We want our own one-handed pruning shears for home gardeners: roses, shrubs and hedges, live green wood. Most stems are up to 20 mm thick, with the odd one of 25 mm. The cut has to be clean, because the part left on the plant must heal. People will use them for an hour at a time, so keep them under 250 g, and under 230 mm long when shut so that they fit an apron pocket. Closing them empty should take no more than 15 N at the middle of the grip, and they must open again by themselves. A strong user will squeeze with 200 N there, and nothing may bend or break.

They go into pockets, so they must stay safely shut. The thumb of the hand that holds them should work the lock, with 15 N at most. They'll live in rain, sap and soil. The owner should be able to clean and oil them and take up slack at home with an ordinary spanner. Reckon on 50,000 cuts over their life. The grip should be soft and must not creep off a wet handle.

We plan 200,000 a year, at a factory cost of about €4, so that they can sell for around €15. Our own hand-tool works will make them. It has no dip-coating line, and assembly is bench work: nobody there will file or shim parts to fit. Buy standard fasteners where you can.

## Design

**What the hand and the stem ask for**

I take mid-grip as 105 mm from the pivot. A stem 30 mm from the pivot then gets a lever of 105/30 = 3.5, so a 200 N squeeze puts 700 N on the wood and about 900 N on the pivot. Further out the lever falls: 200 × 105/53 = 400 N at 53 mm.

The other load cases are a full squeeze with nothing in the jaws, the spring pushing on the lock in a pocket, and a pivot full of dirt.

**Choosing the layout**

| Question | Taken | Also weighed | Why it loses |
|---|---|---|---|
| Jaws | Thin blade passing a blunt hook | Blade closing on a flat anvil | The anvil crushes the live stem |
| Opening | 40° | 50°, to seat thick stems deeper | Adds about 18 mm to a hand span already over 110 mm |
| Halves | Steel jaws in aluminium handles | Each half one piece of steel | Two shanks of 110 mm² × 80 mm weigh 48 g in aluminium and 138 g in steel; 90 g more breaks the 250 g limit |
| Pivot | Bolt and lock nut | Rivet | Cheaper, but the owner cannot take up slack |
| Lock | Thumb button near the pivot | Loop at the handle ends | About 145 mm from the pivot, it needs the other hand |
| Grip | Soft plastic moulded on | Dipped vinyl | We have no dipping line |

**A blade that slides past the hook**

The blade is 3.2 mm thick and the hook 3.5 mm. Their flat inner faces run together on Z = 0. The bevel is on the blade's far face, so the wood wedges the blade towards the hook. The convex edge slices; the hook's concave throat helps to keep the stem from sliding forward. When shut, the edge has passed the throat by over 5 mm at mid-jaw.

The hook is about 8 mm deep at mid-jaw. A 25 mm stem bears on it close to the tip, with a lever of about 24 mm to that section: 400 × 24 / (3.5 × 8²/6) = 257 MPa. The bevels add a little, but this is still low for hardened tool steel.

**Tangs meant to need no fitting**

Each tang lies in a cast pocket under two M4 screws. The pocket stands 0.15 mm off the tang, and the 4.5 mm holes 0.25 mm off the screws. The walls therefore bear before the screws do, and nobody should have to file a joint. The price is that each tang beds in during the first heavy cut, by up to about 1°. The spring seats are set 12.2 mm apart to allow 0.2 mm for this.

The handle shank is about 9 mm deep and 14 mm thick. Its rounded section has a modulus near 130 mm³, so 200 N at mid-grip gives 200 × 38/130 = 58 MPa at 67 mm from the pivot. A380 yields at about 160 MPa.

**A pivot that keeps its setting**

Two flats key the bolt to the hook, so bolt, hook and nut move together and cutting cannot unwind the nut. The blade turns on a 7.95 mm journal in an 8 mm bore. Over 2.8 mm of bearing length, the pressure is 900/(7.95 × 2.8) = 40 MPa. A twig 20 mm out makes it 1250 N and 56 MPa, still far below a hardened bolt's yield.

The journal and the key each stop 0.4 mm short of the hook's faces. The nut therefore flattens a 40 N wave washer instead of locking up on the bolt, and the washer follows the first 0.3 mm of wear.

**Opening by itself**

The coil is 14 mm outside, of 1 mm wire with 6.5 active turns, and sits 38 mm from the pivot. Its rate is 81,500/(8 × 13³ × 6.5) = 0.71 N/mm. Shut, it is pressed from 46 to 12 mm and gives 24 N, or 24 × 38/105 = 9 N at the hand. Pivot drag adds about 1 N.

At the open stop it is still compressed by 8.5 mm and gives about 0.2 N m, against roughly 0.1 N m of drag in a clean, greased pivot. Posts in its ends hold it.

A rubber bumper inside the coil ends the closing stroke. The blade handle's nose meets the hook's lower edge at 40° and ends the opening stroke.

**A lock under the thumb**

The button slides 9.5 mm along a slot that points at the pivot. Behind the hook it carries a 7 mm collar. With the handles squeezed shut, the collar slides under a spur on the blade's heel. The spring then loads it with 24 × 38/15.5 = 59 N, say 60. The spur's face is parallel to the slot, so this load does not push the button back.

A thin spring plate clicks a cone under the button into an eye at each end. To leave an eye, the cone presses the plate down by 0.22 mm. The plate is of 0.2 mm strip, since 0.25 mm would be too stiff for the thumb once the grease has gone.

**Making 200,000 a year for €4**

The cost aim favours blanked strip over forged jaws, and castings that include pocket and spring post.

| Piece | Material | Process | What it asks of the shape |
|---|---|---|---|
| Blade | Tool steel O1, chrome | Blanked, hardened, ground, plated, honed | One thickness, round corners |
| Hook | Tool steel O1, chrome | Blanked, broached at keyed hole and throat, hardened, ground, plated | Slot wider than the strip is thick |
| Handles (2) | Aluminium A380, painted | Die-cast, drilled, tapped | Flat parting through the posts, 3° draft, cored necks |
| Grips (2) | TPE | Moulded over the handles | Even 1.2 mm wall ending on a clear line |
| Pivot bolt | 23MnB4, nickel | Headed, rolled, hardened, journal ground | No undercut except the rolled relief |
| Button, collar | C10C, nickel | Headed; riveted together | Soft tenon and a shoulder |
| Lock plate | Stainless 301 | Progressive die | 0.2 mm strip, 1 mm inside bends |
| Return spring | Spring steel, nickel | Coiled | Closed ends |
| Bumper | NBR, 90 Shore A | Compression moulded | Plain stepped plug |

Bought: four M4 × 10 pan-head screws with a locking patch, an M6 nut with a nylon insert, and the wave washer.

**Order on the bench**

1. Mould the grips on the handles; press in the bumper.
2. Lay the lock plate on the loose hook, pass the button through and rivet on the collar, while its back can still be reached.
3. Screw hook and blade into their handles. The front hook screw also clamps the plate.
4. Grease the faces, lay the halves together, and fit washer, bolt and nut.
5. Open the jaws wide and squeeze the spring in between the posts.
6. Set the nut until the washer is just flat.

**Check against the brief**

- Length shut: met, about 206 mm over the grips against 230 mm.
- Mass: met as drawn, about 210 g against 250 g; the wider coil and thicker handles asked for below must fit in the 40 g left.
- Stems: 20 mm fits about 43 mm from the pivot. 25 mm fits only near the tips, about 53 mm out, where the lever is only 2. That target is met for opening only; the cutting effort and the cleanness of the cut are to be tested at both sizes.
- 200 N squeeze: to be tested. Shanks, hook and pivot have margin on paper. The bumper sees 200 × 105/38 = 550 N over 87 mm², or 6.3 MPa, above the 5 MPa or so I would like. The 14 mm coil leaves no room for a wider one, so the new coil must take one of 550/5 = 110 mm², about 12 mm across.
- Closing empty: met, about 10 N, with the coil as drawn; the wider one will take more and must be checked against the 15 N.
- Opening by itself: missed. Clean and greased they open, but the margin is small, so a dirty pivot may stick. A stronger coil in this room would be overworked. So the coil must get more room: a wider one of thicker wire, to be sized within the 15 N for closing and tested with soil in the pivot. It makes the handles thicker at the posts, and must leave space for that bumper.
- Lock at 15 N: estimated at 6 N greased and 13 N quite dry, with the handles squeezed to take the spring's load off the collar. A plate of 0.25 mm strip would take 11 N greased but 25 N dry, which misses; 0.2 mm strip needs (0.2/0.25)³ = 0.51 times as much. Both forces, and whether the lighter click holds the button in a pocket, are to be tested. So is the thumb's reach from the grip, in either hand, as the button is on one face only.
- Staying shut: the spur and collar hold the jaws as long as the button stays on, so it hangs on that pocket test.
- 50,000 cuts: to be tested. In a full squeeze the coil is 11.4 mm long against 9.5 mm solid, which is close; the wider coil must keep further from solid.
- Rain and soil: still to be proved. Plating, paint and stainless strip are meant for it, but rust and wear must be tested in wet soil and sap; the honed edge is bare and needs oil.
- Slack, cleaning and oiling: met; a 10 mm spanner sets the nut or takes it off.
- Grip: the handle's bends and a filled slot hold it; creep when wet is to be tested. How soft it feels depends on the TPE's hardness, yet to be chosen.
- No dipping: met, the grips are moulded on. No hand fitting: open until the tolerances of tang and pocket are added up against the 0.15 mm.
- €4: not costed; parts, plating and bench time must be priced before release. Blanked jaws, cast-in features and standard fasteners serve it.

The open handles span over 110 mm at mid-grip, too wide for a small hand. It is the price of admitting the 25 mm stem, so I ask the buyer which comes first: that odd stem, or small hands and a stop that ends the opening sooner.

I have yet to size and draw the wider coil and bumper and the handles around them; the model below still has the 14 mm coil. That holds up its release, and I need the buyer's answer before the handle dies are cut.

design.py (build123d, millimetres) builds the pieces and their assembly, and ends with product, the parts list, where each made piece names the folder of its shop programs. Its other words: bodies: what moves as one, the first standing still; joins: how the copies of a body hold; joints: a tree, each at 0 in the pose drawn; after: joints that move first; holds_by: the pair that keeps a setting, or hand, or load; flexible: thin and springy; stops: copies that meet at the end of a range; springs: their two ends; order: each copy with the way it comes from, and how far; show: about six seconds of the product at work; stands: false if it is held, hung or bolted down; set: formed after fitting; bends: pressed aside as the other moves; yearly: how many are made in a year; spec: the ratings, loads, sizes and flows of such a product.

FILE: design.py
"""Bypass pruning shears with a sliding button lock.

Both halves are drawn shut: the pivot at the origin, +X between the handles, and the jaws' inner faces on Z = 0.
"""
from functools import cache
from math import atan, copysign, cos, degrees, radians, sin, sqrt, tan

from build123d import *


LEAN = 45
AJAR = 9
STROKE = 40  # from shut to the open stop, where the jaws take a stem of 25
PIVOT_HEIGHT = 130

# Thickness of the jaws
HOOK_T, BLADE_T = 3.5, 3.2

# Pivot
BORE, JOURNAL_D = 8, 7.95
TAKE_UP = 0.4  # the journal and the key each end so much short of the hook's faces, so that the nut sets the tension
KEY_FLATS, KEY_L, KEY_LEAD = 6.2, HOOK_T - TAKE_UP, 0.3  # the flats keep the bolt from turning in the hook
KEY_HOLE_D, KEY_HOLE_FLATS = 8.05, 6.3
BOLT_HEAD_D, BOLT_HEAD_RIM, BOLT_HEAD_H = 14, 1.5, 3
BOLT_THREAD, BOLT_PITCH, BOLT_DOME = 6, 1, 0.8  # M6, for an ISO 7040 nut
NECK_D, THREAD_START = 4.7, KEY_L + BOLT_PITCH  # a relief at the thread's root, over which the nut runs freely
NUT_FLATS, NUT_HEX_H, NUT_H, NUT_COLLAR_D, NUT_INSERT_D = 10, 5.2, 7, 9.4, 7.4
WASHER_D, WASHER_BORE, WASHER_T = 14, 8.2, 0.2  # a light wave washer, 0.5 high when free

# Lock, on a line through the pivot
LOCK_ANGLE = 32
LOCK_ON, LOCK_OFF, LOCK_SCREW = 15.5, 25, 35  # from the pivot
LOCK_TRAVEL, LOCK_MID = LOCK_OFF - LOCK_ON, (LOCK_ON + LOCK_OFF) / 2
STEM_D, SLOT_W = 4.3, 4.5
FOOT_D, FOOT_H, FOOT_BORE = 7, 2.8, 3.3  # a collar, riveted against the stem's shoulder
TENON_D, RIVET_D, RIVET_H = 3.2, 4.8, 0.8
BUTTON_D, BUTTON_RIM, RIM_R = 9.5, 1.2, 0.8
KNOB_D, KNOB_H, KNOB_DOME = 7, 2.4, 1.6
DETENT_D, DETENT_LAND_D, DETENT_H = 6.5, 5.4, 0.4  # a cone under the rim clicks into the plate's eyes, and presses the plate down to pass its waist
PLATE_W, PLATE_T, PLATE_SLOT_W, PLATE_EYE_D = 10.5, 0.2, 4.8, 6
ARCH_ROOT, ARCH_TOE, ARCH_RISE, ARCH_R = 30.5, 11.8, 0.6, 1  # the plate is a low bridge, flat from eye to eye, that presses up on the cone
ARCH_FREE = 0.25  # it is bent so much higher than it sits
BUTTON_LIFT = ARCH_RISE + PLATE_T + DETENT_H * (DETENT_D - PLATE_EYE_D) / (DETENT_D - DETENT_LAND_D)  # from the hook's face to the button's rim
PLATE_NOSE, PLATE_TAIL = 2 * LOCK_MID - ARCH_ROOT, LOCK_SCREW + PLATE_W / 2


def on_lock_line(distance, aside=0):
    return tuple(Vector(distance, aside).rotate(Axis.Z, LOCK_ANGLE))[:2]


# Tang screws, ISO 7045 M4x10, class 8.8
SCREW_D, SCREW_L, SCREW_HEAD_D, SCREW_HEAD_H, SCREW_HOLE = 4, 10, 8, 3.1, 4.5
HOOK_SCREW_PITCH = 13.5
FRONT_SCREW = on_lock_line(LOCK_SCREW)
HOOK_SCREWS = [FRONT_SCREW, (FRONT_SCREW[0] + HOOK_SCREW_PITCH, FRONT_SCREW[1])]
BLADE_SCREWS = [(17.5, -24.5), (35.5, -15)]

# Jaws: corners (x, y, radius), anticlockwise
HOOK_TANG = [(9.5, -11.5, 25), (25, 13, 28), (49, 13, 5.4), (49, 24, 5.4)]
HOOK_BELLY = [(-60, -15.5, 2), (-26.5, -37, 55), *HOOK_TANG[:3]]
HOOK_BACK = [HOOK_TANG[3], (28.5, 26, 8), (-13, 7.5, 10)]
HOOK_THROAT = [HOOK_BACK[2], (-10.5, -11, 9.5), (-37.5, -21, 48), (-58.5, -11.5, 1.8)]
HOOK = HOOK_BELLY + HOOK_BACK + HOOK_THROAT[1:]
HOOK_BEVELS = [(HOOK_THROAT, HOOK_T - 1.4, 60), (HOOK_BELLY, HOOK_T - 0.7, 45), (HOOK_BACK, HOOK_T - 0.4, 45)]  # edge, height where the bevel starts, angle
BLADE_EDGE = [(-58, -13.3, 0.6), (-31.5, -32, 44), (-1, -11.5, 5)]
BLADE_TANG = [BLADE_EDGE[2], (13, -17, 3), (12, -27.5, 5), (19.5, -31.5, 5), (27.5, -23.5, 8), (41, -19, 4.5), (41, -9.5, 4.5), (18, -10, 8), (15, 1, 8)]
BEVEL_ANGLE, BEVEL_LAND, RICASSO = 20, 0.25, 5  # the bevel is on the far face and ends short of the neck
EDGE_ANGLE, EDGE_LAND = 28, 0.005  # honed after plating
HEEL = Vector(BLADE_EDGE[2][:2]) + (Vector(BLADE_EDGE[1][:2]) - Vector(BLADE_EDGE[2][:2])).normalized() * RICASSO
CUTTING_EDGE = [*BLADE_EDGE[:2], (HEEL.X, HEEL.Y, 0)]
SPUR_ROOT, SPUR_TIP, SPUR_CREST, SPUR_BACK = 11, 20.5, 17.5, 9.5  # the heel's spur, under which the button's foot slides
SPUR_FACE = FOOT_D / 2 + 0.05
SPUR = [(*on_lock_line(SPUR_ROOT, SPUR_FACE), 2.5), (*on_lock_line(SPUR_TIP, SPUR_FACE), 1.8), (*on_lock_line(SPUR_CREST, SPUR_BACK), 2.5)]
BLADE = BLADE_EDGE[:2] + BLADE_TANG + SPUR

# Handles: corners (x, y, radius, width of the rounded edge), anticlockwise
HANDLE_T, DRAFT = 14, 3
CROWN = [(0, 0), (0.3, 0.025), (0.6, 0.14), (0.85, 0.42), (1, 1)]  # the edge's section, in shares of the half thickness and of the edge's width
TAIL_X, TAIL_ROUND = 140, 3  # the two corners beyond TAIL_X draw back toward the faces, which rounds the end
BEDDING = 0.2  # the handles stand so much closer at the spring once the tangs have bedded in their pockets
SEAT_X, SEAT_Y = 38, 6 + BEDDING / 2  # the spring's seats
HOOK_HANDLE = ((21.5, SEAT_Y, 1.5, 0.7), (51, SEAT_Y, 100, 0.7), (67, 6.5, 40, 2), (108.5, 18.5, 100, 3), (141, 12.5, 5, 2.2), (146, 18.5, 2.5, 1.7),
               (111, 26, 95, 3), (58, 14, 13, 2.5), (49, 34.5, 2, 1), (25, 24.5, 2, 0.7), (25.5, 12, 8, 0.7))
BLADE_HANDLE = ((21.5, -SEAT_Y, 1.5, 0.7), (18.5, -13, 14, 0.7), (10, -17, 3.5, 0.7), (8, -26.5, 9, 1), (17, -35, 7, 2.8), (43, -19, 55, 2.8),
                (90, -21, 150, 2), (126, -16.5, 30, 2.3), (142.5, -22, 2.5, 1.7), (146.5, -18, 2.2, 1.5), (129, -10, 35, 2.3), (98, -13, 150, 2.3),
                (70, -11.5, 60, 1.8), (50, -SEAT_Y, 30, 0.7))
POCKET_PLAY = 0.15  # at the floor, for a blanked tang in a cast pocket: it beds against the walls, which carry the cutting moment
HOOK_POCKET = [(*HOOK_TANG[0][:2], 1), *HOOK_TANG[1:], (33, 25.6, 1), (31, 32, 1), (9.5, 32, 1)]
BLADE_POCKET = [(*BLADE_TANG[0][:2], 1), *BLADE_TANG[1:-1], (*BLADE_TANG[-1][:2], 1)]
HOOK_CORE, BLADE_CORE = ((52.5, 14.5), (64, 11)), ((46, -13), (68, -15.5))
CORE_W, CORE_DEPTH, CORE_R, CORE_DRAFT = 3.4, 6.8, 0.8, 4
POST_D, POST_TOP_D, POST_ROOT = 11.8, 10.5, 1  # the spring's end turns fit the posts' roots
HOOK_POST_H, BLADE_POST_H, POST_PEAK = 3, 5.5, 0.1  # their tops are crowned for draft

GRIP_T = 1.2
HOOK_DIP = [(45, 1, 1), (51, 18.5, 18), (48, 31.5, 3), (55, 37, 1)]
BLADE_DIP = [(45, -1, 1), (48.5, -12.5, 30), (53.5, -25, 1)]

# Return spring and bumper
SPRING_D, SPRING_WIRE, SPRING_COILS, SPRING_FREE = 14, 1, 6.5, 46
SPRING_L = 2 * ((SEAT_X - SPRING_D / 2) * sin(radians(AJAR / 2)) + SEAT_Y * cos(radians(AJAR / 2)))
BUMPER_D, BUMPER_R, BUMPER_STEM_D, BUMPER_STEM_L = POST_TOP_D, 0.5, 5, 4  # 90 Shore A
BUMPER_HOLE, BUMPER_HOLE_L, DRILL_POINT = 4.5, 5.5, 1.35  # the squeezed stem grows longer, and ends short of the floor
BUMPER_H = 2 * SEAT_Y - BEDDING - HOOK_POST_H - BLADE_POST_H  # it meets the other post when the jaws are shut
BUMPER_GIVE = 0.6  # under a full squeeze; no metal meets
OVERTRAVEL = degrees(atan((BEDDING + BUMPER_GIVE) / SEAT_X))

ON_FACE = (Align.CENTER, Align.CENTER, Align.MIN)


def path(corners, close=False):
    """The line through corners (x, y, radius)."""
    radii = [c[2] for c in (corners if close else corners[1:-1])]
    with BuildLine(mode=Mode.PRIVATE) as line:
        FilletPolyline([c[:2] for c in corners], radius=radii, close=close)
    return Wire(line.edges())


def outline(corners):
    return Face(path(corners, close=True))


def inset(corners, depths):
    """The same corners, each moved inward by its depth."""
    points, moved = [Vector(c[:2]) for c in corners], []
    for k, depth in enumerate(depths):
        u, v = (points[k] - points[k - 1]).normalized(), (points[(k + 1) % len(points)] - points[k]).normalized()
        p = points[k] + (u + v).rotate(Axis.Z, 90) * depth / (1 + u.dot(v))
        moved.append((p.X, p.Y, corners[k][2] - depth * copysign(1, u.cross(v).Z)))
    return moved


def drawn_back(corners, at_tail, distance):
    """The two corners of a handle's end, each moved back along its side."""
    first, moved = at_tail.index(True), list(corners)
    for k, neighbour in ((first, first - 1), (first + 1, first + 2)):
        p = Vector(corners[k][:2])
        p += (Vector(corners[neighbour][:2]) - p).normalized() * distance
        moved[k] = (p.X, p.Y, corners[k][2])
    return moved


def bevel(corners, z, angle, rise):
    """What the wheel grinds away left of an edge, from the height z up by rise; a negative rise grinds the underside."""
    edge, run = path(corners), 1 / tan(radians(angle))
    start, way = edge @ 0, edge % 0
    inward, up = way.rotate(Axis.Z, 90) * run, Vector(0, 0, copysign(1, rise))
    foot, top = start - (inward + up) * 0.05, start + (inward + up) * abs(rise)
    section = Face(Wire.make_polygon([foot, top, foot + up * (abs(rise) + 0.05)]))
    return Pos(Z=z) * Solid.sweep(section, edge, is_frenet=False)


@cache
def handle_body(corners, skin=0):
    """A handle with drafted, rounded sides, parted on Z = 0; with a skin, the outside of its grip."""
    levels = []
    for rise, share in CROWN:
        z = rise * (HANDLE_T / 2 + skin)
        level = inset(corners, [(c[3] + skin) * share + z * tan(radians(DRAFT)) - skin for c in corners])
        levels.append(Pos(Z=z) * outline(drawn_back(level, [c[0] > TAIL_X for c in corners], TAIL_ROUND * share)))
    with BuildPart() as body:
        loft(levels)
        mirror(about=Plane.XY)
    return body.part


def seat(side):
    """The plane of the spring's seat on the hook handle (side 1) or the blade handle (-1); its normal points at the other handle."""
    return Plane((SEAT_X, side * SEAT_Y, 0), x_dir=(1, 0, 0), z_dir=(0, -side, 0))


def pocket(corners, side):
    """The drafted room for a tang, open toward that side of Z."""
    depth = HANDLE_T / 2 + 1
    with BuildPart(mode=Mode.PRIVATE) as room:
        loft([Pos(Z=side * z) * outline(inset(corners, [-POCKET_PLAY - z * tan(radians(DRAFT))] * len(corners))) for z in (0, depth)], ruled=True)
    return room.part


def core(ends):
    """The drafted slot between two points of a handle's far face."""
    with BuildPart(mode=Mode.PRIVATE) as slot:
        with BuildSketch(Plane.XY.offset(-HANDLE_T / 2 - 1)):
            SlotArc(Edge.make_line(*ends), CORE_W)
        extrude(amount=CORE_DEPTH + 1, taper=CORE_DRAFT)
        fillet(slot.edges().group_by(Axis.Z)[-1], CORE_R)
    return slot.part


def casting(corners, side, post_h, walls, slot):
    """A handle as it leaves the die: with its spring post, the tang's pocket and the cored slot."""
    with BuildPart() as handle:
        add(handle_body(corners))
        with Locations(seat(side).offset(-POST_ROOT)):
            Cone(POST_D / 2, POST_TOP_D / 2, POST_ROOT + post_h - POST_PEAK, align=ON_FACE)
        with Locations(seat(side).offset(post_h - POST_PEAK)):
            Cone(POST_TOP_D / 2, BUMPER_HOLE / 2 + 0.2, POST_PEAK, align=ON_FACE)
        add([pocket(walls, side), core(slot)], mode=Mode.SUBTRACT)
    return handle.part


def grip_body(corners, dip):
    end = max(c[0] for c in corners) + 5
    with BuildPart() as body:
        extrude(outline([*dip, (end, dip[-1][1], 1), (end, dip[0][1], 1)]), HANDLE_T, both=True)
        add(handle_body(corners, GRIP_T), mode=Mode.INTERSECT)
    return body.part


def keyed(diameter, flats, rotation=LOCK_ANGLE):
    """A circle with two flats."""
    with BuildSketch(mode=Mode.PRIVATE) as section:
        Circle(diameter / 2)
        Rectangle(flats, diameter + 1, rotation=rotation, mode=Mode.INTERSECT)
    return section.sketch


def make_blade():
    with BuildPart() as blade:
        with BuildSketch():
            add(outline(BLADE))
            Circle(BORE / 2, mode=Mode.SUBTRACT)
            with Locations(BLADE_SCREWS):
                Circle(SCREW_HOLE / 2, mode=Mode.SUBTRACT)
        extrude(amount=BLADE_T, dir=(0, 0, -1))
        add(bevel(CUTTING_EDGE, -BEVEL_LAND, BEVEL_ANGLE, -BLADE_T), mode=Mode.SUBTRACT)
        add(bevel(CUTTING_EDGE, -EDGE_LAND, EDGE_ANGLE, -1), mode=Mode.SUBTRACT)
    return blade.part


def make_hook():
    with BuildPart() as hook:
        with BuildSketch():
            add(outline(HOOK))
            add(keyed(KEY_HOLE_D, KEY_HOLE_FLATS), mode=Mode.SUBTRACT)
            with Locations(on_lock_line(LOCK_MID)):
                SlotCenterToCenter(LOCK_TRAVEL, SLOT_W, rotation=LOCK_ANGLE, mode=Mode.SUBTRACT)
            with Locations(HOOK_SCREWS):
                Circle(SCREW_HOLE / 2, mode=Mode.SUBTRACT)
        extrude(amount=HOOK_T, dir=(0, 0, 1))
        for edge, z, angle in HOOK_BEVELS:
            add(bevel(edge, z, angle, HOOK_T - z + 0.1), mode=Mode.SUBTRACT)
    return hook.part


def hook_casting():
    return casting(HOOK_HANDLE, 1, HOOK_POST_H, HOOK_POCKET, HOOK_CORE)


def blade_casting():
    return casting(BLADE_HANDLE, -1, BLADE_POST_H, BLADE_POCKET, BLADE_CORE)


def make_hook_handle():
    with BuildPart() as handle:
        add(hook_casting())
        with Locations(HOOK_SCREWS):
            Hole(SCREW_D / 2)  # tapped M4
        with Locations(seat(1).offset(HOOK_POST_H)):
            Hole(BUMPER_HOLE / 2, BUMPER_HOLE_L)
        with Locations(seat(1).offset(HOOK_POST_H - BUMPER_HOLE_L - DRILL_POINT)):
            Cone(0, BUMPER_HOLE / 2, DRILL_POINT, align=ON_FACE, mode=Mode.SUBTRACT)
    return handle.part


def make_blade_handle():
    with BuildPart() as handle:
        add(blade_casting())
        with Locations(BLADE_SCREWS):
            Hole(SCREW_D / 2)  # tapped M4
    return handle.part


def make_hook_grip():
    return grip_body(HOOK_HANDLE, HOOK_DIP) - (handle_body(HOOK_HANDLE) - core(HOOK_CORE))


def make_blade_grip():
    return grip_body(BLADE_HANDLE, BLADE_DIP) - (handle_body(BLADE_HANDLE) - core(BLADE_CORE))


def make_pivot_bolt():
    seat_z, tip_z = -BLADE_T - WASHER_T, HOOK_T + NUT_H
    with BuildPart() as bolt:
        with BuildSketch(Plane.XZ):
            with BuildLine():
                crown = TangentArc((0, seat_z - BOLT_HEAD_H), (BOLT_HEAD_D / 2, seat_z - BOLT_HEAD_RIM), tangent=(1, 0))
                tip = TangentArc((0, tip_z + BOLT_DOME), (BOLT_THREAD / 2, tip_z), tangent=(1, 0))
                Polyline(crown @ 1, (BOLT_HEAD_D / 2, seat_z), (JOURNAL_D / 2, seat_z), (JOURNAL_D / 2, KEY_L - KEY_LEAD), (JOURNAL_D / 2 - KEY_LEAD, KEY_L),
                         (NECK_D / 2, KEY_L), (NECK_D / 2, THREAD_START), (BOLT_THREAD / 2, THREAD_START), tip @ 1)
                Line(tip @ 0, crown @ 0)
            make_face()
        revolve(axis=Axis.Z)
        with BuildSketch(Plane.XY.offset(-TAKE_UP)):  # the two flats
            with GridLocations(KEY_FLATS + JOURNAL_D, 0, 2, 1):
                Rectangle(JOURNAL_D, JOURNAL_D)
        extrude(amount=TAKE_UP + KEY_L, mode=Mode.SUBTRACT)
    return bolt.part


def button_blank(tail=0):
    """The button as headed, its tenon standing out of the foot by tail; Z = 0 is the underside of its rim."""
    shoulder = -BUTTON_LIFT - HOOK_T
    end = shoulder - FOOT_H - tail
    with BuildPart() as button:
        with BuildSketch(Plane.XZ) as section:
            with BuildLine():
                dome = TangentArc((0, KNOB_H + KNOB_DOME), (KNOB_D / 2, KNOB_H), tangent=(1, 0))
                Polyline(dome @ 1, (KNOB_D / 2, BUTTON_RIM), (BUTTON_D / 2, BUTTON_RIM), (BUTTON_D / 2, 0), (DETENT_D / 2, 0), (DETENT_LAND_D / 2, -DETENT_H),
                         (STEM_D / 2, -DETENT_H), (STEM_D / 2, shoulder), (TENON_D / 2, shoulder), (TENON_D / 2, end), (0, end), dome @ 0)
            make_face()
            fillet(section.vertices().group_by(Axis.X)[-1].sort_by(Axis.Y)[-1], RIM_R)
        revolve(axis=Axis.Z)
    return button.part


def make_lock_button():
    with BuildPart() as button:
        add(button_blank())
        with BuildSketch(button.faces().sort_by(Axis.Z)[0]):
            Circle(RIVET_D / 2)
        extrude(amount=RIVET_H)  # riveted over the foot after fitting
    return button.part


def make_lock_foot():
    with BuildPart() as foot:
        Cylinder(FOOT_D / 2, FOOT_H, align=ON_FACE)
        Hole(FOOT_BORE / 2)
    return foot.part


def plate_slot():
    """A waisted slot with an eye at each place of the button."""
    with BuildSketch(mode=Mode.PRIVATE) as slot:
        with Locations((LOCK_MID, 0)):
            Rectangle(LOCK_TRAVEL, PLATE_SLOT_W)
        with Locations((LOCK_ON, 0), (LOCK_OFF, 0)):
            Circle(PLATE_EYE_D / 2)
        fillet(slot.vertices().filter_by_position(Axis.X, LOCK_ON, LOCK_OFF), 3)
    return slot.sketch


def make_lock_plate():
    """X runs along the lock line, from the pivot."""
    under = [(PLATE_NOSE, 0), (ARCH_TOE, ARCH_RISE), (LOCK_OFF, ARCH_RISE), (ARCH_ROOT, 0), (PLATE_TAIL, 0)]
    with BuildPart() as plate:
        with BuildSketch(Plane.XZ):
            with BuildLine():
                low = FilletPolyline(under, radius=[ARCH_R, ARCH_R, ARCH_R + PLATE_T])
                high = FilletPolyline([(x, z + PLATE_T) for x, z in under], radius=[ARCH_R + PLATE_T, ARCH_R + PLATE_T, ARCH_R])
                Line(low @ 0, high @ 0)
                Line(low @ 1, high @ 1)
            make_face()
        extrude(amount=PLATE_W, both=True)
        with BuildSketch():
            with Locations(((PLATE_NOSE + PLATE_TAIL) / 2, 0)):
                SlotOverall(PLATE_TAIL - PLATE_NOSE, PLATE_W)
            add(plate_slot(), mode=Mode.SUBTRACT)
            with Locations((LOCK_SCREW, 0)):
                Circle(SCREW_HOLE / 2, mode=Mode.SUBTRACT)
        extrude(amount=2, both=True, mode=Mode.INTERSECT)
    return plate.part


def make_spring():
    with BuildPart() as spring:
        with BuildSketch():
            Circle(SPRING_D / 2)
            Circle(SPRING_D / 2 - SPRING_WIRE, mode=Mode.SUBTRACT)
        extrude(amount=SPRING_L)
    return spring.part


def make_bumper():
    with BuildPart() as bumper:
        Cylinder(BUMPER_D / 2, BUMPER_H, align=ON_FACE)
        with BuildSketch():
            Circle(BUMPER_STEM_D / 2)
        extrude(amount=-BUMPER_STEM_L)
        ends = bumper.edges().filter_by(GeomType.CIRCLE).sort_by(Axis.Z)
        fillet([ends[0], ends[-1]], BUMPER_R)
    return bumper.part


def make_screw():
    with BuildPart() as screw:
        Cylinder(SCREW_HEAD_D / 2, SCREW_HEAD_H, align=ON_FACE)
        fillet(screw.edges().sort_by(Axis.Z)[-1], 1.7)
        with BuildSketch():
            Circle(SCREW_D / 2)
        extrude(amount=-SCREW_L)
        chamfer(screw.edges().sort_by(Axis.Z)[0], 0.45)
        for plane in (Plane.XZ, Plane.YZ):  # cross recess, No. 2
            with BuildSketch(plane):
                Polygon((-0.7, 0.7), (0.7, 0.7), (2.4, SCREW_HEAD_H), (-2.4, SCREW_HEAD_H), align=None)
            extrude(amount=0.5, both=True, mode=Mode.SUBTRACT)
    return screw.part


def make_nut():
    corner = NUT_FLATS / sqrt(3)
    with BuildPart() as nut:
        with BuildSketch(Plane.XZ):
            Polygon((BOLT_THREAD / 2, 0), (NUT_FLATS / 2, 0), (corner, 0.6), (corner, NUT_HEX_H - 0.6), (NUT_FLATS / 2, NUT_HEX_H), (NUT_COLLAR_D / 2, NUT_HEX_H),
                    (NUT_COLLAR_D / 2, NUT_H - 0.5), (NUT_COLLAR_D / 2 - 0.5, NUT_H), (NUT_INSERT_D / 2, NUT_H), (NUT_INSERT_D / 2, NUT_H - 0.5), (BOLT_THREAD / 2, NUT_H - 0.5), align=None)
        revolve(axis=Axis.Z)
        with BuildSketch():
            RegularPolygon(corner, 6)
        extrude(amount=NUT_H, mode=Mode.INTERSECT)
    return nut.part

def make_washer():
    with BuildPart() as washer:
        Cylinder(WASHER_D / 2, WASHER_T, align=ON_FACE)
        Hole(WASHER_BORE / 2)
    return washer.part


# Where the halves stand
PIVOT = Location(Plane.XZ.shift_origin((0, 0, PIVOT_HEIGHT)))
HOOK_HALF, BLADE_HALF = PIVOT * Rot(Z=-LEAN), PIVOT * Rot(Z=-LEAN - AJAR)
LOCK_LINE = HOOK_HALF * Rot(Z=LOCK_ANGLE)
SPRING_AT = PIVOT * Rot(Z=-LEAN - AJAR / 2) * Pos(SEAT_X * cos(radians(AJAR / 2)) - SEAT_Y * sin(radians(AJAR / 2)), SPRING_L / 2) * Rot(X=90)


def point(place, *xyz):
    return list((place * Pos(*xyz)).position)


def way(place, *xyz):
    return list((place * Pos(*xyz)).position - place.position)

if __name__ == "__main__":
    screw = make_screw()
    assembly = Compound(children=[
        HOOK_HALF * make_hook_handle(),  # Hook handle-1
        HOOK_HALF * make_hook_grip(),  # Hook grip-1
        HOOK_HALF * make_hook(),  # Hook-1
        LOCK_LINE * Pos(Z=HOOK_T) * make_lock_plate(),  # Lock plate-1
        LOCK_LINE * Pos(LOCK_OFF, 0, HOOK_T + BUTTON_LIFT) * make_lock_button(),  # Lock button-1
        LOCK_LINE * Pos(LOCK_OFF, 0, -FOOT_H) * make_lock_foot(),  # Lock foot-1
        HOOK_HALF * Pos(*HOOK_SCREWS[0], HOOK_T + PLATE_T) * Rot(Z=60) * screw,  # Tang screw-1
        HOOK_HALF * Pos(*HOOK_SCREWS[1], HOOK_T) * Rot(Z=75) * screw,  # Tang screw-2
        HOOK_HALF * Location(seat(1).offset(HOOK_POST_H)) * make_bumper(),  # Bumper-1
        BLADE_HALF * make_blade_handle(),  # Blade handle-1
        BLADE_HALF * make_blade_grip(),  # Blade grip-1
        BLADE_HALF * make_blade(),  # Blade-1
        *[BLADE_HALF * Pos(*at, -BLADE_T) * Rot(X=180) * screw for at in BLADE_SCREWS],  # Tang screw
        HOOK_HALF * Pos(Z=-BLADE_T - WASHER_T) * make_washer(),  # Spring washer-1
        LOCK_LINE * make_pivot_bolt(),  # Pivot bolt-1
        HOOK_HALF * Pos(Z=HOOK_T) * Rot(Z=20) * make_nut(),  # Lock nut-1
        SPRING_AT * make_spring(),  # Spring-1
    ])

NEAR, FAR = [0, -1, 0], [0, 1, 0]
OPEN, SHUT, SQUEEZED = AJAR - STROKE, AJAR, AJAR + OVERTRAVEL
product = {
    "name": "Bypass pruning shears",
    "yearly": 200000,
    "pieces": {
        "Blade": {"folder": "blade", "material": "tool steel O1", "finish": "chrome"},
        "Hook": {"folder": "hook", "material": "tool steel O1", "finish": "chrome"},
        "Blade handle": {"folder": "blade_handle", "material": "aluminium A380", "finish": "#c9cbcd paint"},
        "Hook handle": {"folder": "hook_handle", "material": "aluminium A380", "finish": "#c9cbcd paint"},
        "Blade grip": {"folder": "blade_grip", "material": "TPE", "finish": "#cc1c24 plastic"},
        "Hook grip": {"folder": "hook_grip", "material": "TPE", "finish": "#cc1c24 plastic"},
        "Pivot bolt": {"folder": "pivot_bolt", "material": "bolt steel 23MnB4", "finish": "nickel",
                       "threads": [{"male": True, "d": BOLT_THREAD, "pitch": BOLT_PITCH, "from": [0, 0, THREAD_START], "to": [0, 0, HOOK_T + NUT_H]}]},
        "Lock button": {"folder": "lock_button", "material": "cold-heading steel C10C", "finish": "nickel", "set": True},
        "Lock foot": {"folder": "lock_foot", "material": "cold-heading steel C10C", "finish": "nickel"},
        "Lock plate": {"folder": "lock_plate", "material": "stainless spring steel 301", "finish": "stainless steel", "flexible": True},
        "Spring": {"folder": "spring", "material": "spring steel", "finish": "nickel"},
        "Bumper": {"folder": "bumper", "material": "rubber NBR", "finish": "black rubber"},
        "Tang screw": {"bought": "ISO7045 M4x10", "finish": "nickel"},  # bought with a locking patch on the thread
        "Lock nut": {"bought": "ISO7040 M6", "finish": "nickel"},
        "Spring washer": {"bought": "wave washer 8.2 x 14 x 0.2, 40 N when flat", "material": "stainless spring steel 301", "finish": "stainless steel", "grams": 0.2, "flexible": True},
    },
    "bodies": {
        # Pivot and lock are greased. The nut is run on until the washer is just flat; the washer follows the first 0.3 of wear. It stands here as set
        "hook half": ["Hook handle-1", "Hook grip-1", "Hook-1", "Lock plate-1", "Tang screw-1", "Tang screw-2", "Bumper-1", "Pivot bolt-1", "Spring washer-1", "Lock nut-1"],
        "blade half": ["Blade handle-1", "Blade grip-1", "Blade-1", "Tang screw-3", "Tang screw-4"],
        "button": ["Lock button-1", "Lock foot-1"],
    },
    "joins": [["Hook grip-1", "Hook handle-1", "overmould"], ["Blade grip-1", "Blade handle-1", "overmould"],
              ["Bumper-1", "Hook handle-1", "press"], ["Lock button-1", "Lock foot-1", "stake"]],
    "joints": [
        # The hand holds the jaws ajar against the spring; let go, they open to the stop, or stay shut if the lock's foot is under the spur
        {"name": "cut", "type": "hinge", "on": "hook half", "moves": "blade half", "at": point(PIVOT), "axis": NEAR, "range": [OPEN, SQUEEZED], "holds_by": "hand"},
        {"name": "lock", "type": "slide", "on": "hook half", "moves": "button", "at": point(LOCK_LINE, LOCK_OFF), "axis": way(LOCK_LINE, -1), "range": [0, LOCK_TRAVEL],
         "after": {"cut": SHUT}, "holds_by": ["Lock plate-1", "Lock button-1"]},
    ],
    "stops": [
        {"joint": "cut", "at": SQUEEZED, "between": ["Blade handle-1", "Bumper-1"]},
        {"joint": "cut", "at": OPEN, "between": ["Blade handle-1", "Hook-1"]},
        {"joint": "lock", "at": 0, "between": ["Lock button-1", "Hook-1"]},
        {"joint": "lock", "at": LOCK_TRAVEL, "between": ["Lock button-1", "Hook-1"]},
    ],
    "bends": [["Bumper-1", "Blade handle-1"], ["Lock plate-1", "Lock button-1"]],
    "springs": [{"copy": "Spring-1", "from": ["hook half", point(HOOK_HALF, SEAT_X, SEAT_Y)], "to": ["blade half", point(BLADE_HALF, SEAT_X, -SEAT_Y)]}],
    "order": [
        {"put": ["Hook handle-1"]},
        {"put": ["Hook grip-1"], "from": way(HOOK_HALF, 1), "travel": 110},  # formed on the handle, not pushed on
        {"put": ["Bumper-1"], "from": way(HOOK_HALF, 0, -1), "travel": 15},
        {"group": "hook with lock", "steps": [
            {"put": ["Hook-1"]},
            {"put": ["Lock plate-1"], "from": NEAR, "travel": 10},
            {"put": ["Lock foot-1"], "from": FAR, "travel": 10},
            {"put": ["Lock button-1"], "from": NEAR, "travel": 20}]},
        {"put": ["@hook with lock"], "from": NEAR, "travel": 20},
        {"put": ["Tang screw-1", "Tang screw-2"], "from": NEAR, "travel": 20},
        {"group": "blade with handle", "steps": [
            {"put": ["Blade handle-1"]},
            {"put": ["Blade grip-1"], "from": way(BLADE_HALF, 1), "travel": 110},  # formed on the handle, not pushed on
            {"put": ["Blade-1"], "from": FAR, "travel": 20},
            {"put": ["Tang screw-3", "Tang screw-4"], "from": FAR, "travel": 20}]},
        {"put": ["@blade with handle"], "from": FAR, "travel": 30},
        {"put": ["Spring washer-1"], "from": FAR, "travel": 15},
        {"put": ["Pivot bolt-1"], "from": FAR, "travel": 25},
        {"put": ["Lock nut-1"], "from": NEAR, "travel": 15},
        {"put": ["Spring-1"], "from": NEAR, "travel": 25},  # squeezed in between the posts with the jaws wide open
    ],
    "show": [
        {"move": {"cut": OPEN}, "seconds": 0.8},
        {"move": {"cut": SHUT}, "seconds": 1},
        {"move": {"cut": OPEN}, "seconds": 0.8},
        {"move": {"cut": SHUT}, "seconds": 1},
        {"move": {"lock": LOCK_TRAVEL}, "seconds": 0.9},
        {"move": {"lock": 0}, "seconds": 0.9},
        {"move": {"cut": 0}, "seconds": 0.6},
    ],
    "stands": False,
    "spec": {"grams": 210, "loads": [{"joint": "cut", "newtons": 200}]},
}
